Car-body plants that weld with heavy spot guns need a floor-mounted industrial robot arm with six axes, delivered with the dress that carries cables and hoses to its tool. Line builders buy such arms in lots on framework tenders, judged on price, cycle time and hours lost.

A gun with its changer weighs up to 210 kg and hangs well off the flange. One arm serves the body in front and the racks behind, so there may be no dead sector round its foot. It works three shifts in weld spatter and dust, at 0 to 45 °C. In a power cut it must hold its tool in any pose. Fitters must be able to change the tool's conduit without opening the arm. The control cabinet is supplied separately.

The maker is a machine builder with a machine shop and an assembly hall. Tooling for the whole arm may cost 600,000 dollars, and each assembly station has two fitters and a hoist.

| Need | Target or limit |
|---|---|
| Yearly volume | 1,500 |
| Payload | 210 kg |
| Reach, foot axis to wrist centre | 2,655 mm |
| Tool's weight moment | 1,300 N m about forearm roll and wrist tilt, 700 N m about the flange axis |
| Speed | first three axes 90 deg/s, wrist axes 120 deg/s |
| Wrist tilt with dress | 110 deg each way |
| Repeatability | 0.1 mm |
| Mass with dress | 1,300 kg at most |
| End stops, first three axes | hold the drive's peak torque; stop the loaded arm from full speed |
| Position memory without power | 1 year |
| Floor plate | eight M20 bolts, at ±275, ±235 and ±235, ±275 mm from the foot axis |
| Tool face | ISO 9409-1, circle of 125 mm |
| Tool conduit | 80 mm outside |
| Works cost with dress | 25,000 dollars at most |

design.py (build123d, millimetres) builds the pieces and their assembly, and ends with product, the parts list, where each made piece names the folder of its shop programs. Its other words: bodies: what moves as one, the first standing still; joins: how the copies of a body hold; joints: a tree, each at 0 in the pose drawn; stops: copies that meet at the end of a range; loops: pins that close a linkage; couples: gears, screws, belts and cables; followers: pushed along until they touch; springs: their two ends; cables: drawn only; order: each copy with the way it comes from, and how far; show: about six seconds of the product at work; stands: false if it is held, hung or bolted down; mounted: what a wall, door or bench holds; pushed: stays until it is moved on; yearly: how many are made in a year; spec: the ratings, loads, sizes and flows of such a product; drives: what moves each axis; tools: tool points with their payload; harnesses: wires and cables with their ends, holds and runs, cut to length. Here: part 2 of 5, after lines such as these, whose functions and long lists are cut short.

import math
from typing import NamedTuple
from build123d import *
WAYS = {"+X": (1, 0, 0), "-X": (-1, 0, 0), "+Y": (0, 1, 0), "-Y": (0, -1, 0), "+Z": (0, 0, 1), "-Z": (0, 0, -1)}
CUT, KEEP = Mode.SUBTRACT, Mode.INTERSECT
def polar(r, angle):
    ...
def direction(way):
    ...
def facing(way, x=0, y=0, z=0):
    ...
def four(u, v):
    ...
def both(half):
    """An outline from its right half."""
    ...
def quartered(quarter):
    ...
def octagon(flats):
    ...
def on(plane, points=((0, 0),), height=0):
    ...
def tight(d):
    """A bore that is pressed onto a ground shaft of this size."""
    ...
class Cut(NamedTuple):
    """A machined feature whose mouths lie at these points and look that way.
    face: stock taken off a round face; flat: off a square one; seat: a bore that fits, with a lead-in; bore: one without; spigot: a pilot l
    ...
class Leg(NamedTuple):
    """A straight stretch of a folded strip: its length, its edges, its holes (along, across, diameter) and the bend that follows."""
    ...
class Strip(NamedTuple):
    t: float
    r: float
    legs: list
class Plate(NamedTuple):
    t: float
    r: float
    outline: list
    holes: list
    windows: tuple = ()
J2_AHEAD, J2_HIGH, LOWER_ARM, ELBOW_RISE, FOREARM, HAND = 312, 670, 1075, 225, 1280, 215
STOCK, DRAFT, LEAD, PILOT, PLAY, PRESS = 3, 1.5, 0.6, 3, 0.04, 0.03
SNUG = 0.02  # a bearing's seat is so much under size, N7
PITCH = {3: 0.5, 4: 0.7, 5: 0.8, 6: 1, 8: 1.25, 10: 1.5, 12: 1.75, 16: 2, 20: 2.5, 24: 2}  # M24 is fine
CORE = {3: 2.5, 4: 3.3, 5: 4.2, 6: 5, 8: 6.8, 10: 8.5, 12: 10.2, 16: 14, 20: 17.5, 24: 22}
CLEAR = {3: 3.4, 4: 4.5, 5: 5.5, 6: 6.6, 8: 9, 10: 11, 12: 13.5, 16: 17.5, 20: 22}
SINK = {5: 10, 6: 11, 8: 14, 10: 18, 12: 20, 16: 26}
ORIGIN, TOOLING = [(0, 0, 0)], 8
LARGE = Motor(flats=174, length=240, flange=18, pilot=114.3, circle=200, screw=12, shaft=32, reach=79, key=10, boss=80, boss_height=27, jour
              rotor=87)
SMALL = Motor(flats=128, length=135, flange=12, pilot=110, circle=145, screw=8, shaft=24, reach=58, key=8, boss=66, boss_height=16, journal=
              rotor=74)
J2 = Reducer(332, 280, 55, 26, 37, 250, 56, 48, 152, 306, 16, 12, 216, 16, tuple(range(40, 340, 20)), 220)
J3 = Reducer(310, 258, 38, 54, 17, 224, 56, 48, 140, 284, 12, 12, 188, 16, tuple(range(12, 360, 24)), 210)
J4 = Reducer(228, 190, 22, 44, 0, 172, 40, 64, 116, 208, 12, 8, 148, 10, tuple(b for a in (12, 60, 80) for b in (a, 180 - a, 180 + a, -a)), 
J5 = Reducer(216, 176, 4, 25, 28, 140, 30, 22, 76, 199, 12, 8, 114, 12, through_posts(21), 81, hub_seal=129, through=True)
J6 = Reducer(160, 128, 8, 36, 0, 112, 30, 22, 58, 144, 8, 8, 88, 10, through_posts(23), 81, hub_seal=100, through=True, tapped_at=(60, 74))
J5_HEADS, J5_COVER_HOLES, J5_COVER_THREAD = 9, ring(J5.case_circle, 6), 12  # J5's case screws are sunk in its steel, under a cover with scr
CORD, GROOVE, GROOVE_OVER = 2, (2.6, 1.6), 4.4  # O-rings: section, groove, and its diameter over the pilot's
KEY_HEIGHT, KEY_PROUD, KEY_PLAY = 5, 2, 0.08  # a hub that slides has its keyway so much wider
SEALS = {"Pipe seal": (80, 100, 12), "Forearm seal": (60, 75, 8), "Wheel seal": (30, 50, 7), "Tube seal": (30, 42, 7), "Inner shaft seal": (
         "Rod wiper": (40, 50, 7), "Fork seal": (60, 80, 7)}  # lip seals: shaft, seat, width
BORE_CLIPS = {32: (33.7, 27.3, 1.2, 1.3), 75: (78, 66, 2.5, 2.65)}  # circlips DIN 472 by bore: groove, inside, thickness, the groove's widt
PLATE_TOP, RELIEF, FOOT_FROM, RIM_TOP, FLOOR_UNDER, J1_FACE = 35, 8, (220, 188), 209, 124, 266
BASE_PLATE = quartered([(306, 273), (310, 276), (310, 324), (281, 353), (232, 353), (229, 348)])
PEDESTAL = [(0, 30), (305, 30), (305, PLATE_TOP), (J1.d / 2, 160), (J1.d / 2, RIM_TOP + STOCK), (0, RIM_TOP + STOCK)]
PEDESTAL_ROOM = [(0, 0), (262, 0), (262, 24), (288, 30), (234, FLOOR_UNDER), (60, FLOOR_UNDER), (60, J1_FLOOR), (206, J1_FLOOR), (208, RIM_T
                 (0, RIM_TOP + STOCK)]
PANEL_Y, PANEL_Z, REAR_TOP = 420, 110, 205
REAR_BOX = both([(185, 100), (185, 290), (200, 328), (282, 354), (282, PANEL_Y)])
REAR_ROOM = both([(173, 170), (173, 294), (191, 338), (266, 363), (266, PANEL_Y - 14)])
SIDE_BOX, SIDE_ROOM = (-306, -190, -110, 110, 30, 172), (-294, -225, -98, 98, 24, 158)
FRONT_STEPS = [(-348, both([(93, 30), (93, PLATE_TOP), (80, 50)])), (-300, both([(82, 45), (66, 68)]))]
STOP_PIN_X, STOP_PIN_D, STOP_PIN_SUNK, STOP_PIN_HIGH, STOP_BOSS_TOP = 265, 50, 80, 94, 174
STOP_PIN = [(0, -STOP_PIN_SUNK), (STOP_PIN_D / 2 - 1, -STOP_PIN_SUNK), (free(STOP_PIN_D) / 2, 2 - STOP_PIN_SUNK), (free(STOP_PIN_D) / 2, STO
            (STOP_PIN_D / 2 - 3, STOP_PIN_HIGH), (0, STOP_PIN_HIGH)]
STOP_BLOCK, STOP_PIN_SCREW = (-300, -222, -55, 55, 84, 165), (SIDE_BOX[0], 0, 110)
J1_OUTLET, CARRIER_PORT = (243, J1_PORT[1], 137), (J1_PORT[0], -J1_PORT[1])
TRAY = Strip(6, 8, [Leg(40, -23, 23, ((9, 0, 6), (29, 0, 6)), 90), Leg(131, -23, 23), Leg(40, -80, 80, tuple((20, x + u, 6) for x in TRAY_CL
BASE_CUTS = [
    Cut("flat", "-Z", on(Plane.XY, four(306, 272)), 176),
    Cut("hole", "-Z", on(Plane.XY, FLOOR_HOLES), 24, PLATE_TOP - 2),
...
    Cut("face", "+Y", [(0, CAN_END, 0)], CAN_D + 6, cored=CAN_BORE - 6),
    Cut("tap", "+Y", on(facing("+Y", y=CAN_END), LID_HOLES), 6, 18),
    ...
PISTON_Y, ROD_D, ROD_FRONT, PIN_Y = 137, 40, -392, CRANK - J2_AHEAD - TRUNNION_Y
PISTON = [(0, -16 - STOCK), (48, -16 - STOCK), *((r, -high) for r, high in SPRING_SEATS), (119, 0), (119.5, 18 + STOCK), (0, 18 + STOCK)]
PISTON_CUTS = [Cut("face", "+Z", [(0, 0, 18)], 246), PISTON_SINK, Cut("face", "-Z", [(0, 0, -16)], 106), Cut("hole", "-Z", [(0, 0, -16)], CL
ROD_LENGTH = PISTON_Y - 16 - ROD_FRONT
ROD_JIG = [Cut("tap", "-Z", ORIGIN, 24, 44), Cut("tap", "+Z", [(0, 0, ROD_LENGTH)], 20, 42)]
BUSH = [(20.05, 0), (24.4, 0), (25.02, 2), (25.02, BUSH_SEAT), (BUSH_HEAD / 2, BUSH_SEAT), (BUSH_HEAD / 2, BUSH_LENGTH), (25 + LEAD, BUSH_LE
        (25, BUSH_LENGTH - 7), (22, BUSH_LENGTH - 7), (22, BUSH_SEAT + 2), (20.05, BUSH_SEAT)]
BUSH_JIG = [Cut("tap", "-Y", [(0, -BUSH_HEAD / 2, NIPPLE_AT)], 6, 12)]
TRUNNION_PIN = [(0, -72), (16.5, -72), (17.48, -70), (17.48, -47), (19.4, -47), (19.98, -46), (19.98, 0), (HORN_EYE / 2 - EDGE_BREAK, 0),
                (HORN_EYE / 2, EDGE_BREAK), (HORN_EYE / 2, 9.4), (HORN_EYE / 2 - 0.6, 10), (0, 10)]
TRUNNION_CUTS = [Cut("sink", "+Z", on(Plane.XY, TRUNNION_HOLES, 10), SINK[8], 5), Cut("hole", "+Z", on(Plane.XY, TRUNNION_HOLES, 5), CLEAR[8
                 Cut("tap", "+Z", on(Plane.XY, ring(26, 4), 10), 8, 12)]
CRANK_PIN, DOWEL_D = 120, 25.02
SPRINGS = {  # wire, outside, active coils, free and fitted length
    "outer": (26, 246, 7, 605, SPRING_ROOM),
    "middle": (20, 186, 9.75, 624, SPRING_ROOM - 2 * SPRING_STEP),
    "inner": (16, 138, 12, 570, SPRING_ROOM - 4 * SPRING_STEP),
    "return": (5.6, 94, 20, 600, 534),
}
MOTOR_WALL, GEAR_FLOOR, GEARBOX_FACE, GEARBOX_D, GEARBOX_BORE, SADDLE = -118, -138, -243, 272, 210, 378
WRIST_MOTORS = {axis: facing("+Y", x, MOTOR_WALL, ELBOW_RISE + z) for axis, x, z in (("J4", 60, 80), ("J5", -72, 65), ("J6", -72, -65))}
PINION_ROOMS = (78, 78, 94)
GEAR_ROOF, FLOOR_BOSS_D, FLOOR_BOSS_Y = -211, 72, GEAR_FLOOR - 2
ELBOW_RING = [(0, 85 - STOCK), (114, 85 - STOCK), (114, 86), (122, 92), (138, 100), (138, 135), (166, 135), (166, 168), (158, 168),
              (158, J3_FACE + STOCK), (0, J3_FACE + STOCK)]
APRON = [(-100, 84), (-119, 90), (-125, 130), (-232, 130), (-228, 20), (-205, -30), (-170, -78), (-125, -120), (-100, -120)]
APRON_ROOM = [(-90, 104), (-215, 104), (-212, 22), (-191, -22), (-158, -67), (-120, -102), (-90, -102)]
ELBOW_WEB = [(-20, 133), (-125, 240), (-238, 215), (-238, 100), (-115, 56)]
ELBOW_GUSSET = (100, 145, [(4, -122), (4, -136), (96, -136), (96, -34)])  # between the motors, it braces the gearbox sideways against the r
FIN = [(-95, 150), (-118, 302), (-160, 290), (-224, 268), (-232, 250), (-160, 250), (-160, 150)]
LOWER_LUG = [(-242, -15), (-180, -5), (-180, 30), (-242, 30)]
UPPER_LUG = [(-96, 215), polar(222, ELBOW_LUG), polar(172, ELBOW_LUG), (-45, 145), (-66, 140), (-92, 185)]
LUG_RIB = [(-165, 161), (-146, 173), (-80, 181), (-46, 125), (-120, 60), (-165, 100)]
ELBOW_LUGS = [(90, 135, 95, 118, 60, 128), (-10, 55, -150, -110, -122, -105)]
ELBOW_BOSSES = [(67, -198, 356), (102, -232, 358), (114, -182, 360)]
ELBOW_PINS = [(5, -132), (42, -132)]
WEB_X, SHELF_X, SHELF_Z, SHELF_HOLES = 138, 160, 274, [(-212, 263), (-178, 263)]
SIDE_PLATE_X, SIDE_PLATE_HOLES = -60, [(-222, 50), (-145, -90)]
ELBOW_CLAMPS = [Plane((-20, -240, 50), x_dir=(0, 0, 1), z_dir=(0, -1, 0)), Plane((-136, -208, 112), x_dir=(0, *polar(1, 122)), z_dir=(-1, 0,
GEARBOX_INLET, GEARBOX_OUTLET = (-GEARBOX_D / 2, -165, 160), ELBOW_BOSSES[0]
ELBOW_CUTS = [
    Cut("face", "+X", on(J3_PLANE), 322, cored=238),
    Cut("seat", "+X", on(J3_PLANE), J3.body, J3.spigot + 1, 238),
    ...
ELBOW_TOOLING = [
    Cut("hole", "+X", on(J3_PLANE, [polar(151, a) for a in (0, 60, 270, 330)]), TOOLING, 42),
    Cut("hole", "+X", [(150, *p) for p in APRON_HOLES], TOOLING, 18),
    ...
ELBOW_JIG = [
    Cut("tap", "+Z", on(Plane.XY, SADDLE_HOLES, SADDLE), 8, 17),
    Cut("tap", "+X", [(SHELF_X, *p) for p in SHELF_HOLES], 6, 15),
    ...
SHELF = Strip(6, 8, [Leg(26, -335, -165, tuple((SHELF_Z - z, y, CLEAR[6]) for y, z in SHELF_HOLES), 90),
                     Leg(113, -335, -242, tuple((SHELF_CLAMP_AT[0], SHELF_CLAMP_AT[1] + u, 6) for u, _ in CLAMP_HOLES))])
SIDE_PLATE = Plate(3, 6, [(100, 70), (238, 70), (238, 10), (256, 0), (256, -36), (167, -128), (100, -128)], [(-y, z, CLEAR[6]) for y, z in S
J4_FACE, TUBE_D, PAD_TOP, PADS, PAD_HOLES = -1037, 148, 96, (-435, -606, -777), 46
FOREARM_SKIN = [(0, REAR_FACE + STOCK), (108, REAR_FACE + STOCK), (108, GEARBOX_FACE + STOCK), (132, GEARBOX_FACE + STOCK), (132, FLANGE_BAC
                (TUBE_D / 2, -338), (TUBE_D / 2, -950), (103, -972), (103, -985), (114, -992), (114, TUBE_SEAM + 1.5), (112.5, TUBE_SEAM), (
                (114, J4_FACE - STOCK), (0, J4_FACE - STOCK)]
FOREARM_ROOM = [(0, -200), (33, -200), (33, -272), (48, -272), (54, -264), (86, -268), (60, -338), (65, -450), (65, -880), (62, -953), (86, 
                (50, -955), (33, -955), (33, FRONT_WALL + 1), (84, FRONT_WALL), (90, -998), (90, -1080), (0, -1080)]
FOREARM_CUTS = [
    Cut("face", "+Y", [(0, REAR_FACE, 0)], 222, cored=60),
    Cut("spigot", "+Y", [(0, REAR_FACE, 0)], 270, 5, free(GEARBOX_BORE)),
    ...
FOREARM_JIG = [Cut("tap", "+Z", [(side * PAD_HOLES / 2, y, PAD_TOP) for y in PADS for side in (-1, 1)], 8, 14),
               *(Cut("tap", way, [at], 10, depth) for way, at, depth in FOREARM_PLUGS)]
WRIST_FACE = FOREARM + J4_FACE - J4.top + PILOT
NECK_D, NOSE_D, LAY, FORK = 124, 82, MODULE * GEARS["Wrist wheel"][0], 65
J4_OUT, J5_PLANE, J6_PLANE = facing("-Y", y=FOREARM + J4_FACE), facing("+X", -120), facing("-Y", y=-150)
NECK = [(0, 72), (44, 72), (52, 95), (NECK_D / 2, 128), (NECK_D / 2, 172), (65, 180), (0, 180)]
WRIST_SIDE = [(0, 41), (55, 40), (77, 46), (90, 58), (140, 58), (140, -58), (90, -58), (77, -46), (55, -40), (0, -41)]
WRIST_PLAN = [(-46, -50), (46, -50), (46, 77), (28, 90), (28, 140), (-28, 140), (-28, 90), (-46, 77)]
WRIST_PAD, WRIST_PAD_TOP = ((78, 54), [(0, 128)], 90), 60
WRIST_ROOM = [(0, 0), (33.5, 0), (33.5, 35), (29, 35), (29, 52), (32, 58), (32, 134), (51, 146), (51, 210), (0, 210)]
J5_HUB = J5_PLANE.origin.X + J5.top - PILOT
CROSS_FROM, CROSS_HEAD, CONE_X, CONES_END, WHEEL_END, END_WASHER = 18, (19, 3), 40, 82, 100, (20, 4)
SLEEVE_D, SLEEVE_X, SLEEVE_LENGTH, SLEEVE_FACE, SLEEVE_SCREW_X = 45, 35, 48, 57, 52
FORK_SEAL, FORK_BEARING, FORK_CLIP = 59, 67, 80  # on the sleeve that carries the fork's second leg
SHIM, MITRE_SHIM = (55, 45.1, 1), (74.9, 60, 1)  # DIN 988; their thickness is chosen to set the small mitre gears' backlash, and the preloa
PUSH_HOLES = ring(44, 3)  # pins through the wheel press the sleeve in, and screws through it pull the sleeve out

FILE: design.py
# J5's drive mitre gear runs in two preloaded tapered bearings, the first right behind its teeth
MITRE_SEAT, MITRE_REAR, MITRE_CLIP, MITRE_END, MITRE_TIP = 40, 107, 127, 131, 62
SPACERS = {"cross": (20, 15.1, 20), "mitre": (53, 45.1, 52)}  # outside, bore, length
# J6's drive mitre gear turns inside it on two needle bushes; a ball bearing on its tail fixes it both ways
NEEDLE_BUSH, NEEDLES_AT, TAIL_AT, TAIL_CLIP = (37, 30.04, 16), (27, 47), 63, 70
WRIST_CUTS = [
    Cut("face", "+Y", [(0, WRIST_FACE, 0)], 206, cored=98),
    Cut("seat", "+Y", [(0, WRIST_FACE, 0)], J4.hub, PILOT, 98),
    Cut("seat", "+Y", [(0, MITRE_REAR + 31, 0)], 75, 31, 62),
    Cut("sink", "+Y", [(0, MITRE_REAR, 0)], 69, MITRE_REAR - MITRE_SEAT - 15, 56),
    Cut("bore", "+Y", [(0, MITRE_SEAT + 15, 0)], 68 - SNUG, 15, 56),
    Cut("sink", "+Y", [(0, MITRE_SEAT, 0)], MITRE_TIP + 1, 6, 56),
    Cut("recess", "+Y", [(0, MITRE_CLIP + MITRE_SHIM[2] + BORE_CLIPS[75][3], 0)], *BORE_CLIPS[75][::3]),
    Cut("hole", "+Y", on(J4_OUT, J4.hub_holes, J4.top), CLEAR[10], 15),
    Cut("seat", "-X", [(J5_HUB, 0, 0)], J5.hub, PILOT, 64),
    Cut("tap", "-X", on(J5_PLANE, J5.hub_holes, J5.top), 12, 21),
    Cut("face", "+X", [(SLEEVE_FACE, 0, 0)], 72),
    Cut("seat", "+X", [(SLEEVE_FACE, 0, 0)], SLEEVE_D, 26),
]
WRIST_PLUGS, TILT_PLUGS = [("-Z", (0, 0, -NOSE_D / 2), 12)], [("-Z", (-10, -LAY, -31), 11), ("+Z", (-10, -LAY, 31), 11), ("-Z", (85.5, -LAY, -60), 14),
    ("-Z", (85.5, 0, -60), 14)]
J5_COVER_PLUGS = [("+Z", (0, y, 31), 12) for y in (-62, 62)]
WRIST_JIG, TILT_JIG, J5_COVER_JIG = ([Cut("tap", way, [at], 6, depth) for way, at, depth in holes] for holes in (
    [*WRIST_PLUGS, ("-Z", (SLEEVE_SCREW_X, 0, -33), 13)], [*TILT_PLUGS, ("-Z", (SLEEVE_SCREW_X, -LAY, -37), 17)], J5_COVER_PLUGS))
TILT_RING = J5_PLANE.origin.X + J5.flange
GEAR_CASE = [(62, 27), (20, 60), (-112, 60), (-148, 40), (-148, -40), (-112, -60), (20, -60), (62, -27)]
GEAR_CASE_X, GEAR_CASE_FLOOR, GEAR_COVER_T, GEAR_POCKET, J6_GRIP = 96, 80, 18, 100, 12
GEAR_COVER_HOLES = [(52, 21), (52, -21), (-45, 48), (-45, -48), (-134, 38), (-134, -38)]
TILT_BLOCK = [(-122, 64), (-138, 80), (-150 - STOCK, 80), (-150 - STOCK, -80), (-138, -80), (-122, -64)]
TILT_FRONT = [(94, 76), (60, 76), (45, 80), (-45, 80), (-95, 62), (-95, -62), (-45, -80), (45, -80), (60, -76), (94, -76)]
TILT_CHEEK = [(-30, 100), (-140, 62), (-140, -62), (-30, -100)]
LAY_BOSS_END = -32
TILT_RIB = [(-LAY, 24), (-110, 50), (-125, 50), (-125, -50), (-110, -50), (-LAY, -24)]  # it ties the lay shaft's boss to the J5 cheek
TILT_CUTS = [
    Cut("flat", "-Y", on(J6_PLANE), 204),
    Cut("seat", "-Y", on(J6_PLANE), J6.body, J6.spigot + 1, 108),
    Cut("seat", "-Y", [(0, -130, 0)], 47, 26, 38),
    Cut("hole", "-Y", on(J6_PLANE, J6.case_holes), CLEAR[8], J6_GRIP + 1),
    Cut("face", "-X", [(TILT_RING, 0, 0)], J5.d + 6, cored=164),
    Cut("seat", "-X", [(TILT_RING, 0, 0)], J5.body, 31, 164),
    Cut("tap", "-X", on(J5_PLANE, J5.case_holes, J5.flange), J5.case_screw, 18),
    Cut("flat", "+X", [(GEAR_CASE_X, -45, 0)], 214),
    Cut("seat", "+X", [(GEAR_CASE_FLOOR, 0, 0)], 80, GEAR_CASE_FLOOR - FORK_SEAL + 1, 70),  # the outer ring floats
    Cut("sink", "+X", [(GEAR_CASE_FLOOR, -LAY, 0)], SEALS["Fork seal"][0] + 2, GEAR_CASE_FLOOR - SLEEVE_FACE),
    Cut("seat", "+X", [(SLEEVE_FACE, -LAY, 0)], SLEEVE_D, 40),
    Cut("tap", "+X", [(GEAR_CASE_X, *p) for p in GEAR_COVER_HOLES], 5, 12),
]
GEAR_COVER_POCKET = [(0, -STOCK), (51, -STOCK), (50, 6), (44, 11), (0, 11)]
GEAR_COVER_CUTS = [Cut("flat", "-Z", [(-45, 0, 0)], 220), Cut("sink", "+Z", on(Plane.XY, GEAR_COVER_HOLES, GEAR_COVER_T), SINK[5], 6),
                   Cut("hole", "+Z", on(Plane.XY, GEAR_COVER_HOLES, 12), CLEAR[5], 14)]
J5_COVER = [(0, 22), (76, 22), (84, 12), (85, -STOCK), (108.5, -STOCK), (108, 12), (96, 24), (78, 31), (0, 31)]
J5_COVER_CUTS = [Cut("face", "-Z", ORIGIN, J5.d + 8, cored=164), Cut("seat", "-Z", ORIGIN, J5.body, J5.spigot + 1, 164),
                 Cut("sink", "+Z", on(Plane.XY, J5_COVER_HOLES, 26), SINK[5], 14), Cut("hole", "+Z", on(Plane.XY, J5_COVER_HOLES, 12), CLEAR[5], 14)]
CUP_SEAT, CUP_BACKS, FORK_JOURNAL, FORK_TRACK = (35 - SNUG) / 2, (CONE_X + 11.75, CONES_END - 11.75), 27.5, SEALS["Fork seal"][0] / 2
SLEEVE = [(r, x - SLEEVE_X) for r, x in (
    (18, SLEEVE_X), (SLEEVE_D / 2 - LEAD, SLEEVE_X), ((SLEEVE_D + PRESS) / 2, SLEEVE_X + 2), ((SLEEVE_D + PRESS) / 2, SLEEVE_FACE + SHIM[2]),
    (FORK_TRACK - 1, SLEEVE_FACE + SHIM[2]), (FORK_TRACK, FORK_SEAL + 2), (FORK_TRACK, FORK_BEARING), (FORK_JOURNAL, FORK_BEARING),
    (FORK_JOURNAL, SLEEVE_X + SLEEVE_LENGTH - 0.5), (FORK_JOURNAL - 0.5, SLEEVE_X + SLEEVE_LENGTH), (18, SLEEVE_X + SLEEVE_LENGTH),
    (CUP_SEAT, SLEEVE_X + SLEEVE_LENGTH - 0.5), (CUP_SEAT, CUP_BACKS[1]), (15.5, CUP_BACKS[1]), (15.5, CUP_BACKS[0]), (CUP_SEAT, CUP_BACKS[0]),
    (CUP_SEAT, SLEEVE_X + 0.5))]
SLEEVE_JIG = [Cut("tap", "+Z", on(Plane.XY, PUSH_HOLES, SLEEVE_LENGTH), 4, 8)]
MITRES = {  # module, teeth, face, hub, its end, bores (diameter, to), keyway, journal (diameter, from, snap ring)
    "small": (2, 20, 10, 25, CONE_X, [(CROSS_HEAD[0] + 0.5, CROSS_FROM), (15 - SNUG / 2, CONE_X)], 5, None),
    "inner": (2, 20, 10, 30, TAIL_CLIP + 3, [(15 + PLAY, TAIL_CLIP + 3)], 5 + KEY_PLAY, (25, TAIL_AT, TAIL_CLIP)),  # this and the next slide on long keys,
    "drive": (2.5, 24, 10, 51, MITRE_END, [(NEEDLE_BUSH[0] - SNUG, TAIL_CLIP), (34, 76), (30 + PLAY, MITRE_END)], 8 + KEY_PLAY,  # so the wrist comes off as one
              (45, MITRE_SEAT, MITRE_CLIP)),
    "driven": (2.5, 24, 10, 36, 59, [(tight(20), 59)], 6, None),
}
# Tool flange: ISO 9409-1-125, 160 h8 with a recess of 80 H7, M10 and 10 H7 on a circle of 125
FLANGE_T = HAND + J6_PLANE.origin.Y - J6.top + PILOT
TOOL_FLANGE = [(0, 0), (80 - LEAD, 0), (80, LEAD), (80, FLANGE_T - LEAD), (80 - LEAD, FLANGE_T), (0, FLANGE_T)]
FLANGE_CUTS = [
    Cut("seat", "-Z", ORIGIN, J6.hub, PILOT),
    Cut("seat", "+Z", [(0, 0, FLANGE_T)], 80, 6),
    Cut("tap", "+Z", on(Plane.XY, [polar(62.5, a) for a in range(0, 360, 30) if a % 180 != 90], FLANGE_T), 10, 15),
    Cut("ream", "+Z", on(Plane.XY, [(0, 62.5), (0, -62.5)], FLANGE_T), 10, 12),
    Cut("tap", "-Z", on(Plane.XY, J6.hub_holes, PILOT), 10, 12.5),
]

# Dress pack
CONDUIT_D, RETRACTOR_Z, RETRACTOR_FRONT, RETRACTOR_REAR, FRAME_T, FRAME_HALF, STROKE = 80, 2314, -810, -98, 40, 82, 350
FRAME = quartered([(80, 56), (58, FRAME_HALF)])
FRAME_BORE, GUIDE_D, GUIDES, GUIDE_DEPTH = 104, 20, [(-66, -15), (66, -15)], 15
RODS = [*GUIDES, (-48, 48), (48, 48)]  # the upper two only tie the frames
FRAME_STEP, LINER_R, BARB = 3, FRAME_BORE / 2 - 0.15, 0.7
FUNNEL = [(CONDUIT_D / 2 + 1, 0), (LINER_R - 0.5, 0), (LINER_R + BARB, FRAME_STEP), (LINER_R, FRAME_STEP), (LINER_R, FRAME_T + 8), (67, FRAME_T + 8), (70, FRAME_T + 14),
          (70, FRAME_T + 36), (66, FRAME_T + 42), (56, FRAME_T + 42), (45, FRAME_T + 28), (CONDUIT_D / 2 + 1, FRAME_T + 8)]
FRAME_POCKETS = [a + b for a in (0, 90, 180, 270) for b in (33, 45, 57)]
BUFFER_D, BUFFER_HEIGHT, BUFFERS = 25, 25, [(0, -64), (0, 64)]  # the collar's lugs strike them end on
FRAME_CUTS = [Cut("flat", "-Z", ORIGIN, 176), Cut("sink", "-Z", ORIGIN, FRAME_BORE, FRAME_T + 9, 94), Cut("sink", "-Z", ORIGIN, FRAME_BORE + 6, FRAME_STEP, FRAME_BORE),
              Cut("ream", "-Z", on(Plane.XY, RODS), GUIDE_D, GUIDE_DEPTH), Cut("tap", "-Z", on(Plane.XY, BUFFERS), 6, 9)]
FRAME_JIG = [Cut("tap", "+Y", [(x, FRAME_HALF, FRAME_T / 2) for x in (-20, 20)], 6, 14), Cut("tap", "-Y", [(x, -FRAME_HALF, FRAME_T / 2) for x in (-20, 20)], 8, 17)]
GUIDE_LENGTH = RETRACTOR_REAR - RETRACTOR_FRONT - 2 * (FRAME_T - GUIDE_DEPTH)
FRAME_YS = (RETRACTOR_FRONT + FRAME_T / 2, RETRACTOR_REAR - FRAME_T / 2)
GRIP_D, GRIP_FLANGE = 88, 3
COLLAR_Y, COLLAR_LENGTH, COLLAR_D, COLLAR_LUG, COLLAR_SCREW = RETRACTOR_FRONT + FRAME_T + SPRINGS["return"][4] + GRIP_FLANGE, 70, 102, 70, 59
COLLAR_BUSH = (23.08, GUIDE_D + 0.3, 20)  # outside, bore, length; each half slides on two, pressed into seats of 23 H7 (ISO 3547)
COLLAR_SEATS = [Cut("seat", way, [(*GUIDES[1], side * COLLAR_LENGTH / 2)], round(COLLAR_BUSH[0]), COLLAR_LENGTH / 2 + 1) for way, side in (("-Z", -1), ("+Z", 1))]
BUFFER_POST = Strip(5, 5, [Leg(44, -20, 20, ((9, 0, CLEAR[6]), (27, 0, CLEAR[6])), 90), Leg(21, -20, 20, ((FRAME_HALF + BUFFERS[0][1] - 10, 0, 6),))])
POST_FACE = COLLAR_Y - STROKE - BUFFER_HEIGHT
POST_Y = POST_FACE - BUFFER_POST.t - BUFFER_POST.r - BUFFER_POST.legs[0].length
POST_HOLES = [(0, POST_Y + along) for along, _, _ in BUFFER_POST.legs[0].holes]
BRACKET_Y, SIDE_ARM_HOLES = -J2_AHEAD - 190, [(x, y) for x in (-36, 36) for y in (-200, -158)]
BRACKET_HOLES = [(x, BRACKET_Y + y) for x, y in four(36, 33)]
BED = Plate(6, 5, [(-60, RETRACTOR_FRONT), (60, RETRACTOR_FRONT), (60, RETRACTOR_REAR), (-60, RETRACTOR_REAR)],
            [*((x, y, CLEAR[8]) for x in (-20, 20) for y in FRAME_YS), *((*p, CLEAR[8]) for p in BRACKET_HOLES + SIDE_ARM_HOLES), *((*p, 6) for p in POST_HOLES),
             *((x, y, 7) for x in (-38, 38) for y in (-388, -310))])
BED_Z = RETRACTOR_Z - FRAME_HALF - BED.t
BRACKET_HIGH = BED_Z - J2_HIGH - LOWER_ARM - SADDLE
BRACKET = Strip(5, 6, [Leg(54, -62, 58, ((12, -35, CLEAR[8]), (12, 35, CLEAR[8])), 90), Leg(BRACKET_HIGH - 22, -62, 58, (), 90),
                       Leg(32, -62, 58, ((20, -33, CLEAR[8]), (20, 33, CLEAR[8])))])
HOOD_EDGES = (RETRACTOR_FRONT + FRAME_T + 1, RETRACTOR_REAR - FRAME_T - 1)
HOOD = Strip(2, 4, [Leg(28, *HOOD_EDGES, (), -45), Leg(70, RETRACTOR_FRONT + 6, RETRACTOR_REAR - 6, tuple((s, y, CLEAR[6]) for s in (15, 55) for y in FRAME_YS),
    -45), Leg(28, *HOOD_EDGES)])
GUIDE_AT, GUIDE_TURN, FOOT_HOLES = (298, -112), 18, [(-25, 0), (25, 0)]
GUIDE_HOLES = [(GUIDE_AT[0] + polar(u, GUIDE_TURN)[0], GUIDE_AT[1] + polar(u, GUIDE_TURN)[1]) for u, _ in FOOT_HOLES]
SWIVEL_SLOT = (44, -65, 70, 9)  # about the guide ring: radius, start, sweep, width
SLOT_SCREW, SWIVEL_SCREWS = tuple(a + b for a, b in zip(GUIDE_AT, polar(SWIVEL_SLOT[0], -55))), [(356, -45), (356, -100)]
SIDE_ARM = Plate(8, 8, [(-55, -217), (275, -217), (350, -139), (335, -85), (255, -95), (225, -130), (-55, -130)],
                 [*((*p, 8) for p in SIDE_ARM_HOLES), *((*p, CLEAR[8]) for p in (*GUIDE_HOLES, SLOT_SCREW)), *((x, y, 9) for x in (92, 182) for y in (-200, -146))])
SWIVEL = Plate(5, 10, [(255, -150), (322, -170), (368, -118), (372, -35), (335, -30), (320, -75), (255, -98)], [(*p, CLEAR[8]) for p in GUIDE_HOLES + SWIVEL_SCREWS])
HOLDER, GUIDE_RING = (140, 104, 38, 75), (152, 116, 30, 83)  # outside, bore, width, foot
STANDOFF = Strip(10, 12, [Leg(26, -75, 75, ((13, -57.5, CLEAR[10]), (13, 57.5, CLEAR[10]))), Leg(2, -18, 18, (), 90), Leg(29, -18, 18, (), 90),
                          Leg(200, -18, 18, ((121, 0, 8), (171, 0, 8)))])
RAIL_X, RAIL_Y, RAIL_FROM, RAIL_TO, RAIL_HALF = BOSS_X + 73, -328, 895, 1540, 57
STANDOFF_ZS = [J2_HIGH + (RAIL_BOSSES[k][1] + RAIL_BOSSES[k + 1][1]) / 2 for k in (0, 2)]
RAIL_HOLE_YS = [RAIL_BOSSES[0][0] - J2_AHEAD - 15 + s for s, _, _ in STANDOFF.legs[3].holes]
RAIL = Strip(6, 8, [Leg(105, -RAIL_HALF, RAIL_HALF, tuple((22, u, CLEAR[8]) for u, _ in FOOT_HOLES), 24),
                    Leg(RAIL_TO - RAIL_FROM, -RAIL_HALF, RAIL_HALF, tuple((z + k - RAIL_FROM, RAIL_Y - y, CLEAR[8]) for z,
                        ks in zip(STANDOFF_ZS, ((0, 30, 60, 240), (0, -220))) for k in ks for y in RAIL_HOLE_YS), 20),
                    Leg(150, -RAIL_HALF, RAIL_HALF, tuple((122, u, CLEAR[8]) for u, _ in FOOT_HOLES))])
CLAMP_T, CLAMP_D, CLAMP_BORE, CLAMP_LUG, CLAMP_SCREW, CLAMP_NOSE, STEM_LEAN = 25, 190, 160.05, 116, 105, 165, 20
STEM_D, STEM_WALL, STEM_FROM, STEM_LENGTH, STEM_CLAMP_AT = 30, 3, 125, 255, 298
UPPER_CLAMP = both([(CLAMP_LUG, 1), (CLAMP_LUG, 17), (90, 17), (74, 58), (36, 112), (24, 135), (24, CLAMP_NOSE), (STEM_D / 2 + 0.1, CLAMP_NOSE),
                    (STEM_D / 2 + 0.1, STEM_FROM)])  # the stem stands in a slot, where it can be welded
LOWER_CLAMP = both([(CLAMP_LUG, -17), (CLAMP_LUG, -1)])
STEM_PLUG = [(0, -12), (STEM_D / 2 - STEM_WALL - 1, -12), (STEM_D / 2 - STEM_WALL + PRESS, -10), (STEM_D / 2 - STEM_WALL + PRESS, 0), (STEM_D / 2, 0),
             (STEM_D / 2 - 1, 3), (0, 3)]
STEM_FOOT, STEM_FOOT_HOLES, PINCH_HALF, PINCH_SCREWS = 45, four(22, 40), 13, [(34, -12), (34, 12)]
HOLDER_PLATE = Plate(5, 6, four(38, 52), [(*p, CLEAR[8]) for p in FOOT_HOLES + STEM_FOOT_HOLES])
WEAR_RINGS = [((0, -1094, 2203), (0, -0.8, -0.6)), ((0, -1232, 2142), (0, -1, -0.08)), ((0, -1440, 2208), (0, -0.92, 0.39)), ((262, 12, 2314), (0.25, -0.97, 0))]
LOOM_CLAMP, LOOM_GRIP, LOOM_BORES = (71, 30, 58), 44, {"Turret loom clamp": 23, "Braid clamp": 25, "Arm loom clamp": 38}  # DIN 3015-1, group 5
WASHERS = {8: (16, 8.4, 1.6), 10: (20, 10.5, 2)}  # ISO 7089
BEARINGS = {"6002": (15, 32, 9), "6005": (25, 47, 12), "6006": (30, 55, 13), "6009-2RS": (45, 75, 16), "6805": (25, 37, 7), "6820": (100, 125, 13),
            "6911": (55, 80, 13)}
TAPERS, TAPER_ANGLE = {"30202": (15, 35, 11.75, 11, 10), "32909": (45, 68, 15, 15, 12), "32009": (45, 75, 20, 20, 15.5)}, 12  # ISO 355: d, D, T, B, C
CONDUIT_RISE = [((492, -385, 2020), (-0.25, -0.3, 0.92)), ((415, -395, 2270), (-0.35, 0.55, 0.76))]  # place and heading
CONDUIT_LOOP = [((218, 128, RETRACTOR_Z), (-0.5, 0.87, 0)), ((122, 187, RETRACTOR_Z), (-1, -0.1, 0)), ((14, 72, RETRACTOR_Z), (-0.28, -0.96, 0))]
END_RING = 94


# ---------------------------------------------------------------- features

def across(axis, at):
    """The plane square to an axis; outlines on it are (y, z), (x, z) or (x, y)."""
    return {"X": Plane.YZ.offset(at), "Y": Plane.XZ.offset(-at), "Z": Plane.XY.offset(at)}[axis]


def prism(axis, start, end, outline, mode=Mode.ADD, r=0):
    with BuildSketch(across(axis, start)) as section:
        Polygon(*outline, align=None)
        if r:
            fillet(section.vertices(), r)
    extrude(section.sketch, end - start, dir=WAYS["+" + axis], mode=mode)


def disc(axis, start, end, d, centres=((0, 0),), mode=Mode.ADD, bore=0):
    with BuildSketch(across(axis, start)) as section:
        with Locations(*centres):
            Circle(d / 2)
            if bore:
                Circle(bore / 2, mode=CUT)
    extrude(section.sketch, end - start, dir=WAYS["+" + axis], mode=mode)


def slot(axis, start, end, size, centres, turn=0, mode=Mode.ADD):
    with BuildSketch(across(axis, start)) as section:
        with Locations(*centres):
            SlotOverall(*size, rotation=turn)
    extrude(section.sketch, end - start, dir=WAYS["+" + axis], mode=mode)


def block(x0, x1, y0, y1, z0, z1, mode=Mode.ADD, r=0):
    prism("Z", z0, z1, [(x0, y0), (x1, y0), (x1, y1), (x0, y1)], mode, r)


def turned(axis, profile, mode=Mode.ADD, centre=(0, 0, 0)):
    """A profile of (radius, place along the axis), revolved."""
    along, out = Vector(WAYS["+" + axis]), Vector(WAYS["+Y" if axis == "Z" else "-Z"])
    with BuildSketch(Plane(centre, x_dir=out, z_dir=out.cross(along))) as section:
        Polygon(*profile, align=None)
    revolve(section.sketch.faces(), Axis(centre, along), mode=mode)


def drafted(start, end, outline, mode=Mode.ADD, taper=DRAFT):
    """A prism along x that narrows from start to end."""
    with BuildPart() as body:
        prism("X", start, end, outline)
        draft(body.faces().filter_by(Axis.X, reverse=True), facing("+X" if end > start else "-X", start), taper)
    add(body.part, mode=mode)


def drafted_disc(start, end, d, centres=((0, 0),), mode=Mode.ADD):
    for y, z in centres:
        turned("X", [(0, start), (d / 2, start), (d / 2 - abs(end - start) * math.tan(math.radians(DRAFT)), end), (0, end)], mode, (0, y, z))


def motor_pad(motor, centre=(0, 0)):
    half, corner = motor.flats / 2, motor.flats / 2 - motor.flange * 0.7
    return [(centre[0] + u, centre[1] + v) for u, v in quartered([(half, corner), (corner, half)])]


def clamp_bosses(planes, depth, taper=0):
    for plane in planes:
        with BuildSketch(plane.offset(-depth)) as pad:
            RectangleRounded(LOOM_CLAMP[0] + 6, LOOM_CLAMP[1], 5)
        extrude(pad.sketch, depth, taper=taper)


def drill_point(d, angle=140):
    return d / 2 / math.tan(math.radians(angle / 2))


def drilled_depth(cut):
    return cut.drilled or cut.depth + (2 * PITCH[cut.d] if cut.kind == "tap" else 1 if cut.kind == "ream" else 0)


def cutter(cut, angle):
    """What one feature takes away, with its mouth on z = 0."""
    r, depth, inner = cut.d / 2, cut.depth, cut.cored / 2
    with BuildPart() as tool:
        if cut.kind == "flat":
            block(-r, r, -r, r, 0, STOCK + 1, r=10)
        elif cut.kind == "face":
            disc("Z", 0, STOCK + 1, cut.d, bore=cut.cored)
        elif cut.kind == "spigot":
            turned("Z", [(inner - LEAD, 0), (inner, -LEAD), (inner, -depth), (r, -depth), (r, 0)])
        elif cut.kind == "seat":
            turned("Z", [(0, 0), (r + LEAD, 0), (r, -LEAD), (r, -depth), (0, -depth)])
        elif cut.kind in ("sink", "bore", "recess"):
            disc("Z", -depth, 0, cut.d)
        elif cut.kind == "flank":
            out = facing(cut.way).to_local_coords(Vector(direction(cut.looks)))
            slot("Z", -depth, STOCK, (cut.d + 20, 20), [(10 * out.X, 10 * out.Y)], math.degrees(math.atan2(out.X, -out.Y)))
        elif cut.kind in ("groove", "back"):
            disc("Z", -depth, 0, cut.d, bore=cut.cored)
        else:
            drill = CORE[cut.d] if cut.kind == "tap" else cut.d - 0.5 * (cut.kind == "ream")
            turned("Z", [(0, 0), (drill / 2, 0), (drill / 2, -drilled_depth(cut)), (0, -drilled_depth(cut) - drill_point(drill, angle))])
            disc("Z", -depth, 0, cut.d)
    return tool.part


def machine(cuts, angle=140):
    for cut in cuts:
        tool = cutter(cut, angle).solid()
        add([tool.moved(facing(cut.way, *at).location) for at in cut.at], mode=CUT)


def jig_drill(cuts):
    machine(cuts, 118)


def o_ring_groove(pilot, start=0, centre=(0, 0)):
    disc("Z", start, start + GROOVE[1], pilot + GROOVE_OVER + GROOVE[0], [centre], CUT, pilot + GROOVE_OVER - GROOVE[0])


def key_ridge(d, width, start, end):
    """The fitted key of a bought shaft."""
    block(0, d / 2 + KEY_PROUD, -width / 2, width / 2, start, end)


def keyway(d, width, start, end):
    block(0, keyway_top(d), -width / 2, width / 2, start, end, CUT)


def keyway_top(d):
    return round(d) / 2 + KEY_PROUD + 0.1


def leg_planes(strip):
    """The underside of each leg at its start: x along the strip, z through the sheet."""
    planes = [Plane.XY]
    for leg in strip.legs[:-1]:
        pivot = strip.t + strip.r if leg.bend > 0 else -strip.r
        planes.append(Plane(planes[-1].location * Pos(leg.length, 0, pivot) * Rot(0, -leg.bend, 0) * Pos(0, 0, -pivot)))
    return planes


def folded(strip):
    with BuildPart() as part:
        for plane, leg, following in zip(leg_planes(strip), strip.legs, strip.legs[1:] + [None]):
            with BuildSketch(plane):
                with Locations((0, leg.left)):
                    Rectangle(leg.length, leg.right - leg.left, align=Align.MIN)
                for along, aside, d in leg.holes:
                    with Locations((along, aside)):
                        Circle(d / 2, mode=CUT)
            extrude(amount=strip.t)
            if leg.bend:
                left, right = max(leg.left, following.left), min(leg.right, following.right)
                with BuildSketch(Plane(plane.from_local_coords((leg.length, left, 0)), x_dir=plane.y_dir, z_dir=plane.x_dir)):
                    Rectangle(right - left, strip.t, align=Align.MIN)
                pivot = plane.from_local_coords((leg.length, 0, strip.t + strip.r if leg.bend > 0 else -strip.r))
                revolve(axis=Axis(pivot, plane.y_dir * -math.copysign(1, leg.bend)), revolution_arc=abs(leg.bend))
    return part.part


def flat_plate(plate):
    with BuildPart() as part:
        with BuildSketch() as outline:
            Polygon(*plate.outline, align=None)
            fillet(outline.vertices(), plate.r)
            for u, v, d in plate.holes:
                with Locations((u, v)):
                    Circle(d / 2, mode=CUT)
            for u, v, width, height in plate.windows:
                with Locations((u, v)):
                    RectangleRounded(width, height, 2, mode=CUT)
        extrude(amount=plate.t, dir=(0, 0, 1))
    return part.part


def round_piece(profile, cuts=()):
    with BuildPart() as part:
        turned("Z", profile)
        machine(cuts)
    return part.part


def tube(d, bore, length):
    with BuildPart() as part:
        disc("Z", 0, length, d, bore=bore)
    return part.part


def finished(casting, cuts, jig=()):
    with BuildPart() as part:
        add(casting)
        machine(cuts)
        jig_drill(jig)
    return part.part


# ---------------------------------------------------------------- links

def base_casting():
    with BuildPart() as part:
        prism("Z", -STOCK, PLATE_TOP, BASE_PLATE)
        turned("Z", PEDESTAL)
        prism("Z", RELIEF, REAR_TOP, REAR_BOX)
        block(*SIDE_BOX)
        disc("Z", 165, STOP_BOSS_TOP, STOP_PIN_D + 22, [(-STOP_PIN_X, 0)])
        disc("X", 205, J1_OUTLET[0], 26, [J1_OUTLET[1:]])
        prism("X", -287, -280, [(370, 30), (402, 30), (402, 175), (370, 175)], r=4)
        disc("Z", REAR_TOP, REAR_TOP + 6, 26, [(-130, 385)])
        for front, outline in FRONT_STEPS:
            prism("Y", front, -260, outline)
        block(-FOOT_FROM[0], FOOT_FROM[0], -400, 400, -STOCK, RELIEF, CUT)
        block(-400, 400, -FOOT_FROM[1], FOOT_FROM[1], -STOCK, RELIEF, CUT)
        turned("Z", PEDESTAL_ROOM, CUT)
        block(*SIDE_ROOM, CUT)
        block(*STOP_BLOCK, r=5)
        disc("Z", STOP_BOSS_TOP - STOP_PIN_SUNK, STOP_BOSS_TOP, STOP_PIN_D - 2 * STOCK, [(-STOP_PIN_X, 0)], CUT)
        prism("Z", 22, FLOOR_UNDER, REAR_ROOM, CUT)
        prism("Z", 22, REAR_TOP - 12, [(x, max(y, 240)) for x, y in REAR_ROOM], CUT)
        prism("Y", PANEL_Y - 20, PANEL_Y, [(u, PANEL_Z + v) for u, v in four(236, 68)], CUT, r=12)
    return part.part


def make_base():
    return finished(base_casting(), BASE_CUTS, BASE_JIG)

def turret_casting():
    j2, eye = [(-J2_AHEAD, J2_HIGH)], [(TRUNNION_Y, J2_HIGH)]
    left, right, rim = HORN_OUT - HORN_T, BALANCER_X - HORN_GAP, CHEEK_D / 2
    with BuildPart() as part:
        prism("X", 320, HORN_OUT, HORN_BLOCK)
        prism("Z", 360, 500, HORN_BLOCK_PLAN, KEEP)
        turned("Z", TURRET_RING)
        prism("Z", DECK - DECK_T, DECK, DECK_OUTLINE)
        prism("Z", 348, DECK, LEFT_WING)
        prism("X", left, HORN_OUT, LEFT_HORN)
        prism("X", right - HORN_T, right, RIGHT_HORN)
        prism("X", right - HORN_T, right, HORN_TOP_PAD)
        disc("X", left, HORN_OUT + STOCK, HORN_EYE, eye)
        disc("X", right - HORN_T - STOCK, right, HORN_EYE, eye)
        prism("X", right, left, CROSS_RIB)
        prism("Y", 205, 228, [(250, 430), (left, 430), (left, 540)])
        turned("X", [(0, -CHEEK), (rim - CHEEK_BEVEL, -CHEEK), (rim, CHEEK_BEVEL - CHEEK), (rim, CHEEK + STOCK), (0, CHEEK + STOCK)], centre=(0, *j2[0]))
        for angle, width in CHEEK_PADS:
            with Locations(Pos(-CHEEK, *j2[0]) * Rot(angle, 0, 0) * Pos(5, rim - 7)):
                Box(10, 20, width)
        disc("X", CHEEK - 5, CHEEK + 12, 14, [LUG_STUD])
        disc("X", J2_MOTOR_X - STOCK, -CHEEK, 244, j2)
        prism("X", -CHEEK + 4, CHEEK - 4, CHEEK_FOOT)
        prism("Y", -228, -175, CHEEK_GUSSET)
        prism("X", -27, 47, FRONT_LUG)
        prism("X", -27, 47, REAR_LUG)
        disc("Z", DECK - 5, J1_MOTOR_Z, 164, [(J1_MOTOR.origin.X, 0)])
        prism("Z", J1_MOTOR_Z - 20, J1_MOTOR_Z + STOCK, motor_pad(LARGE, (J1_MOTOR.origin.X, 0)))
        disc("Z", DECK - 5, COLLAR_TOP, PIPE_COLLAR)
        for box in RIGHT_WINGS + MARK_LUGS + TURRET_PADS:
            block(*box)
        for y0, y1, z0, z1 in HORN_PADS + [(y - 48, y + 48, z - 17, z + 17) for y, z in FORK_PADS]:
            prism("X", HORN_OUT - 5, HORN_OUT + 5, [(y0, z0), (y1, z0), (y1, z1), (y0, z1)], r=4)
        clamp_bosses(TURRET_CLAMPS, 24)
        prism("X", 185, CLEVIS_X, [(y, DOG_Z + z) for y, z in DOG_CHEEKS])
        block(STOP_PIN_X - DOG_SLOT / 2, STOP_PIN_X + DOG_SLOT / 2, -80, 80, DOG_Z - 30, DECK - DECK_T, CUT)
        block(180, CLEVIS_X, -84, 84, DOG_Z + DOG_FLUKES / 2, DECK - 5, r=5)
        turned("Z", GEAR_ROOM, CUT)
        turned("Z", [(0, COLLAR_TOP - 6), (45, COLLAR_TOP - 6), (51, COLLAR_TOP), (0, COLLAR_TOP)], CUT)  # the seal's lead-in
        prism("X", -33, 33, CHEEK_ROOM, CUT)
        disc("X", right - HORN_T - STOCK, HORN_OUT + STOCK, 34, eye, CUT)
        disc("Z", 330, J1_MOTOR_Z + STOCK, 90, [(J1_MOTOR.origin.X, 0)], CUT)
        disc("X", -22, CHEEK + STOCK, 272, j2, CUT)
        disc("X", J2_MOTOR_X - STOCK, 0, 60, j2, CUT)
    return part.part


def make_turret():
    return finished(turret_casting(), TURRET_CUTS + HORN_CUTS, TURRET_TOOLING + TURRET_JIG)


def arm_room():
    with BuildPart() as room:
        for end in (HUB_X, OUTER_X):
            drafted(RIDGE_X, end, ARM_ROOM_SIDE)
        prism("Y", -250, 250, ARM_ROOM_FRONT, KEEP)
        turned("X", HUB_WALL, CUT)
        turned("X", HEAD_WALL, CUT, (0, 0, LOWER_ARM))
        drafted(HUB_X, HUB_X + 42, LUG_ROOT, CUT, 35)
        disc("Y", 0, 90, 50, CORE_HOLES)
        with BuildSketch(across("X", OUTER_X - 15)):
            with Locations(*WINDOWS):
                SlotOverall(*WINDOW_SIZE, rotation=90)
        extrude(amount=60, taper=DRAFT)
    return room.part


def hub_recess():
    with BuildPart() as recess:
        turned("X", [(0, 150), (84, 150), (HUB_COVER[1] / 2, HUB_FLOOR), (HUB_RECESS / 2 - 6, HUB_FLOOR), (HUB_RECESS / 2, HUB_FLOOR + 6),
                     (HUB_RECESS / 2 + 10, 340), (0, 340)])
        drafted(HUB_FLOOR, 340, [(RECESS_CHORD, -200), (200, -200), (200, 200), (RECESS_CHORD, 200)], CUT)
    return recess.part


def lower_arm_casting():
    head = [(0, LOWER_ARM)]
    with BuildPart() as hub:
        for end in (HUB_X, 270):
            drafted_disc(RIDGE_X, end, HUB_D)
        prism("Z", -200, 200, HUB_PLAN, KEEP)
    with BuildPart() as part:
        for end in (HUB_X, OUTER_X):
            drafted(RIDGE_X, end, ARM_SIDE)
        prism("Y", -250, 250, ARM_FRONT, KEEP)
        for a, b, c in ARM_FACETS:
            normal = (Vector(b) - Vector(a)).cross(Vector(c) - Vector(a))
            split(bisect_by=Plane(a, z_dir=normal), keep=Keep.TOP if normal.Y > 0 else Keep.BOTTOM)
        add(hub.part)
        turned("X", [(0, 180), (198, 180), (HEAD_D / 2 - 3, HEAD_X), (0, HEAD_X)], CUT, (0, 0, LOWER_ARM))
        turned("X", [(0, HEAD_X), (HEAD_D / 2 + 1, HEAD_X), (HEAD_D / 2 - 1, OUTER_X - 4), (HEAD_D / 2 - 5, OUTER_X), (0, OUTER_X)], centre=(0, 0, LOWER_ARM))
        for x, outline in ARM_LUG.items():
            with BuildSketch(across("X", x)):
                Polygon(*outline, align=None)
        loft(ruled=True)
        for end, outline in ((135, HEAD_SEAT), (153, HEAD_LUG), (215, HEAD_LUG)):
            drafted(RIDGE_X, end, [(y, LOWER_ARM + z) for y, z in outline])
        drafted_disc(OUTER_X - 12, BOSS_X + STOCK, 37, RAIL_BOSSES + SPARE_BOSSES)
        add(hub_recess(), mode=CUT)
        turned("X", [(0, 276), (52, 276), (HEAD_COVER[1] / 2, HEAD_FLOOR), (HEAD_RECESS / 2 - 8, HEAD_FLOOR), (HEAD_RECESS / 2, OUTER_X),
                     (0, OUTER_X)], CUT, (0, 0, LOWER_ARM))
        for x, y, z in RIM_BOSSES:
            drafted_disc(HUB_FLOOR, x, 31, [(y, z)])
        clamp_bosses(ARM_CLAMPS, 24, DRAFT)
        add(arm_room(), mode=CUT)
        drafted_disc(HUB_X, CHEEK + J2.top - PILOT, J2.body + 10, mode=CUT)
        drafted_disc(HEAD_X, J3_FACE + J3.top - PILOT, J3.body + 9, head, CUT)
        block(*ROD_SLOT, CUT)
    return part.part


def make_lower_arm():
    return finished(lower_arm_casting(), ARM_CUTS, ARM_TOOLING + ARM_JIG)


def can_room():
    with BuildPart() as room:
        prism("Y", CAN_FLOOR, BLOCK_END - 14, CAN_BLOCK_ROOM)
        disc("Y", CAN_FLOOR, BLOCK_END, 200, mode=CUT)
        turned("Y", CAN_ROOM)
        for side in (-1, 1):
            prism("X", side * CAN_FLATS, side * CAN_BOSS, four(50, 50), CUT)
    return room.part


def balancer_can_casting():
    with BuildPart() as part:
        prism("Y", CAN_FRONT, BLOCK_END, CAN_BLOCK)
        chamfer(part.edges().group_by(Axis.Y)[-1], 5)
        disc("Y", BLOCK_END, CAN_END + STOCK, CAN_D)
        prism("X", -CAN_BOSS, CAN_BOSS, CAN_BEVEL, CUT)
        disc("Y", CAN_FRONT - STOCK, CAN_FRONT, 124)
        block(-22, 22, CAN_FRONT + 20, BLOCK_END - 20, 145, 156, r=4)
        prism("X", -CAN_BOSS - STOCK, CAN_BOSS + STOCK, octagon(100))
        add(can_room(), mode=CUT)
    return part.part


def make_balancer_can():
    return finished(balancer_can_casting(), CAN_CUTS, CAN_TOOLING)


def elbow_housing_casting():
    axis = [(0, ELBOW_RISE)]
    motors = [(plane.origin.X, plane.origin.Z) for plane in WRIST_MOTORS.values()]
    with BuildPart() as part:
        prism("X", SIDE_PLATE_X, 150, APRON)
        prism("X", SIDE_PLATE_X + 20, 134, APRON_ROOM, CUT)
        prism("Z", *ELBOW_GUSSET)
        disc("X", SIDE_PLATE_X, 98, 268, mode=CUT)
        turned("X", ELBOW_RING)
        disc("Y", GEARBOX_FACE - STOCK, MOTOR_WALL - 4, GEARBOX_D, axis)
        for centre in motors:
            prism("Y", MOTOR_WALL - 24, MOTOR_WALL + STOCK, motor_pad(SMALL, centre))
        for centre, room in zip(motors, PINION_ROOMS):
            disc("Y", -222, MOTOR_WALL - 10, room + 14, [centre])
        prism("X", 95, WEB_X, ELBOW_WEB)
        block(100, WEB_X, -236, -165, 205, 250)
        prism("X", 131, SHELF_X, FIN)
        prism("X", 118, 187, LOWER_LUG)  # it covers its pad, and passes the lower arm by 3 mm
        prism("X", 131, 173, UPPER_LUG)
        prism("X", 120, 150, LUG_RIB)
        for box in ELBOW_LUGS:
            block(*box)
        for x, y, top in ELBOW_BOSSES:
            disc("Z", 260, top, 28 if y > -225 else 22, [(x, y)])
        disc("Z", -132, -104, 18, ELBOW_PINS)
        block(-50, 50, -240, -142, 340, SADDLE, r=8)
        disc("X", GEARBOX_INLET[0], -110, 26, [GEARBOX_INLET[1:]])
        clamp_bosses(ELBOW_CLAMPS[:1], 24)
        clamp_bosses(ELBOW_CLAMPS[1:], 80)
        disc("Y", GEARBOX_FACE - STOCK, GEAR_FLOOR, GEARBOX_BORE - 6, axis, CUT)
        disc("Y", GEAR_ROOF, GEAR_FLOOR - 6, GEARBOX_D - 36, axis, CUT)
        for centre, room in zip(motors, PINION_ROOMS):
            disc("Y", GEAR_ROOF, MOTOR_WALL + STOCK, room, [centre], CUT)
        disc("Y", FLOOR_BOSS_Y - STOCK, GEAR_FLOOR, FLOOR_BOSS_D, axis)
        disc("Y", GEAR_FLOOR, MOTOR_WALL + STOCK, 44, axis)
        disc("X", 116, J3_FACE + STOCK, 242, mode=CUT)
        disc("X", 80, 120, 60, mode=CUT)
    return part.part


def make_elbow_housing():
    return finished(elbow_housing_casting(), ELBOW_CUTS, ELBOW_TOOLING + ELBOW_JIG)


def forearm_casting():
    with BuildPart() as part:
        turned("Y", FOREARM_SKIN)
        prism("Y", -955, -325, quartered([(TUBE_D / 2 + 2, 3), (TUBE_D / 2 - 4, 8)]))
        with BuildSketch(Plane.XY.offset(55)):
            with Locations(*((0, y) for y in PADS)):
                SlotOverall(PAD_HOLES + 28, 28)
        extrude(amount=PAD_TOP - 55, taper=1.5)
        turned("Y", FOREARM_ROOM, CUT)
    return part.part


def make_forearm():
    return finished(forearm_casting(), FOREARM_CUTS, FOREARM_JIG)


def wrist_body_casting():
    with BuildPart() as flange:
        disc("Y", 186, WRIST_FACE + STOCK, 200)
        prism("Y", 170, 210, four(91, 91), KEEP)
        disc("Y", 180, 190, 176)
    with BuildPart() as part:
        prism("X", -50, 50, WRIST_SIDE)
        prism("Z", -70, 70, WRIST_PLAN, KEEP)
        disc("X", -46, 46, NOSE_D)
        disc("X", 40, SLEEVE_FACE + STOCK, 66)
        disc("X", J5_HUB, -44, J5.hub + 8)
        turned("Y", NECK)
        slot("Z", 40, WRIST_PAD_TOP, *WRIST_PAD)
        slot("Z", WRIST_PAD_TOP, 70, *WRIST_PAD, CUT)
        add(flange.part)
        turned("Y", WRIST_ROOM, CUT)
        disc("X", J5_HUB, SLEEVE_X - 1, 68, mode=CUT)
    return part.part


def make_wrist_body():
    return finished(wrist_body_casting(), WRIST_CUTS, WRIST_JIG)


def tilt_housing_casting():
    with BuildPart() as part:
        prism("X", -100, 100, TILT_BLOCK)
        prism("Y", -160, -100, TILT_FRONT, KEEP)
        prism("X", TILT_RING, -FORK, TILT_CHEEK)
        disc("X", TILT_RING - STOCK, -FORK, J5.d)
        prism("X", FORK, GEAR_CASE_X + STOCK, GEAR_CASE, r=12)
        disc("X", LAY_BOSS_END, FORK + 2, 62, [(-LAY, 0)])
        disc("X", SLEEVE_SCREW_X - 5, FORK + 2, 74, [(-LAY, 0)])
        disc("X", FORK_SEAL, FORK + 2, 96)
        block(LAY_BOSS_END, FORK + 2, -125, -LAY, -31, 31)
        prism("X", -FORK, LAY_BOSS_END, TILT_RIB)
        disc("X", FORK_SEAL, GEAR_CASE_FLOOR, 74, mode=CUT)
        disc("X", GEAR_CASE_FLOOR, GEAR_CASE_X + STOCK, GEAR_POCKET, [(0, 0), (-LAY, 0)], CUT)
        disc("X", -25, 26, 49, [(-LAY, 0)], CUT)
        disc("Y", -135, -LAY, 42, mode=CUT)
        disc("Y", -160, -130, 112, mode=CUT)
        disc("Y", J6_PLANE.origin.Y + J6_GRIP, -115, 19, J6.case_holes, CUT)
        disc("X", TILT_RING - STOCK, -FORK, J5.body - 8, mode=CUT)
    return part.part


def make_tilt_housing():
    return finished(tilt_housing_casting(), TILT_CUTS, TILT_JIG)


def gear_cover_casting():
    with BuildPart() as part:
        with BuildSketch(Plane.XY.offset(-STOCK)) as outline:
            Polygon(*GEAR_CASE, align=None)
            fillet(outline.vertices(), 12)
        extrude(amount=GEAR_COVER_T + STOCK, taper=4)
        chamfer(part.edges().group_by(Axis.Z)[-1], 2)
        for y in (0, -LAY):
            turned("Z", GEAR_COVER_POCKET, CUT, (y, 0, 0))
    return part.part


def make_gear_cover():
    return finished(gear_cover_casting(), GEAR_COVER_CUTS)


def make_j5_cover():
    return finished(round_piece(J5_COVER), J5_COVER_CUTS, J5_COVER_JIG)


def make_tool_flange():
    return round_piece(TOOL_FLANGE, FLANGE_CUTS)


def make_hub_cover():
    with BuildPart() as part:
        disc("Z", 0, COVER_T, HUB_COVER[0], bore=HUB_COVER[1])
        block(RECESS_CHORD - 1, 200, -200, 200, 0, COVER_T, CUT)
        disc("Z", 0, COVER_T, CLEAR[4], HUB_COVER_HOLES, CUT)
    return part.part


def make_head_cover():
    with BuildPart() as part:
        disc("Z", 0, COVER_T, HEAD_COVER[0], bore=HEAD_COVER[1])
        disc("Z", 0, COVER_T, CLEAR[4], HEAD_COVER_HOLES, CUT)
    return part.part


def make_connector_panel():
    return flat_plate(PANEL)


def make_side_plate():
    return flat_plate(SIDE_PLATE)


def make_loom_shelf():
    return folded(SHELF)


def make_cable_pipe():
    return round_piece(PIPE)


def make_pipe_cap():
    return round_piece(PIPE_CAP)


def stop_dog_blank():
    with BuildPart() as part:
        with BuildSketch() as outline:
            Polygon(*both([(DOG_FLUKES / 2, -DOG_REACH - 1), (DOG_FLUKES / 2, -DOG_THROAT), (DOG_STEM / 2, -DOG_THROAT), (DOG_STEM / 2, DOG_STEM / 2)]), align=None)
            fillet(outline.vertices().group_by(Axis.Y)[-1], 24)
            fillet(outline.vertices().group_by(Axis.Y)[1], 3)
            Circle(DOG_REACH, mode=KEEP)
        extrude(amount=DOG_T)
    return part.part


def make_stop_dog():
    with BuildPart() as part:
        add(stop_dog_blank())
        jig_drill([DOG_BORE])
    return part.part


def make_stop_pin():
    return round_piece(STOP_PIN)


def make_loom_tray():
    return folded(TRAY)


def make_pipe_grommet():
    inner, outer = PIPE_BORE / 2, PIPE_END / 2 - 0.9
    return round_piece([(inner - 2, -6), (inner, -6), (inner, 0), (outer, 0), (outer, -6), (outer + 3, -6), (outer + 3, 1), (outer + 1, 3), (inner, 3), (inner - 2, 1)])


# ---------------------------------------------------------------- balancer

def make_balancer_lid():
    return finished(tube(CAN_D, 0, LID_T), (), LID_JIG)


def make_piston():
    return round_piece(PISTON, PISTON_CUTS)


def make_pull_rod():
    return finished(tube(ROD_D, 0, ROD_LENGTH), (), ROD_JIG)


def make_rod_bush():
    return finished(round_piece(BUSH), (), BUSH_JIG)


def make_trunnion_pin():
    return round_piece(TRUNNION_PIN, TRUNNION_CUTS)

def make_pull_dowel(length):
    """ISO 8735, m6."""
    return round_piece([(0, -length), (11.5, -length), (DOWEL_D / 2, 4 - length), (DOWEL_D / 2, -4), (11.5, 0), (8, 0), (8, -24), (0, -24)])


def coil(name):
    wire, outside, _, _, fitted = SPRINGS[name]
    return tube(outside, outside - 2 * wire, fitted)


def make_outer_spring():
    return coil("outer")


def make_middle_spring():
    return coil("middle")


def make_inner_spring():
    return coil("inner")
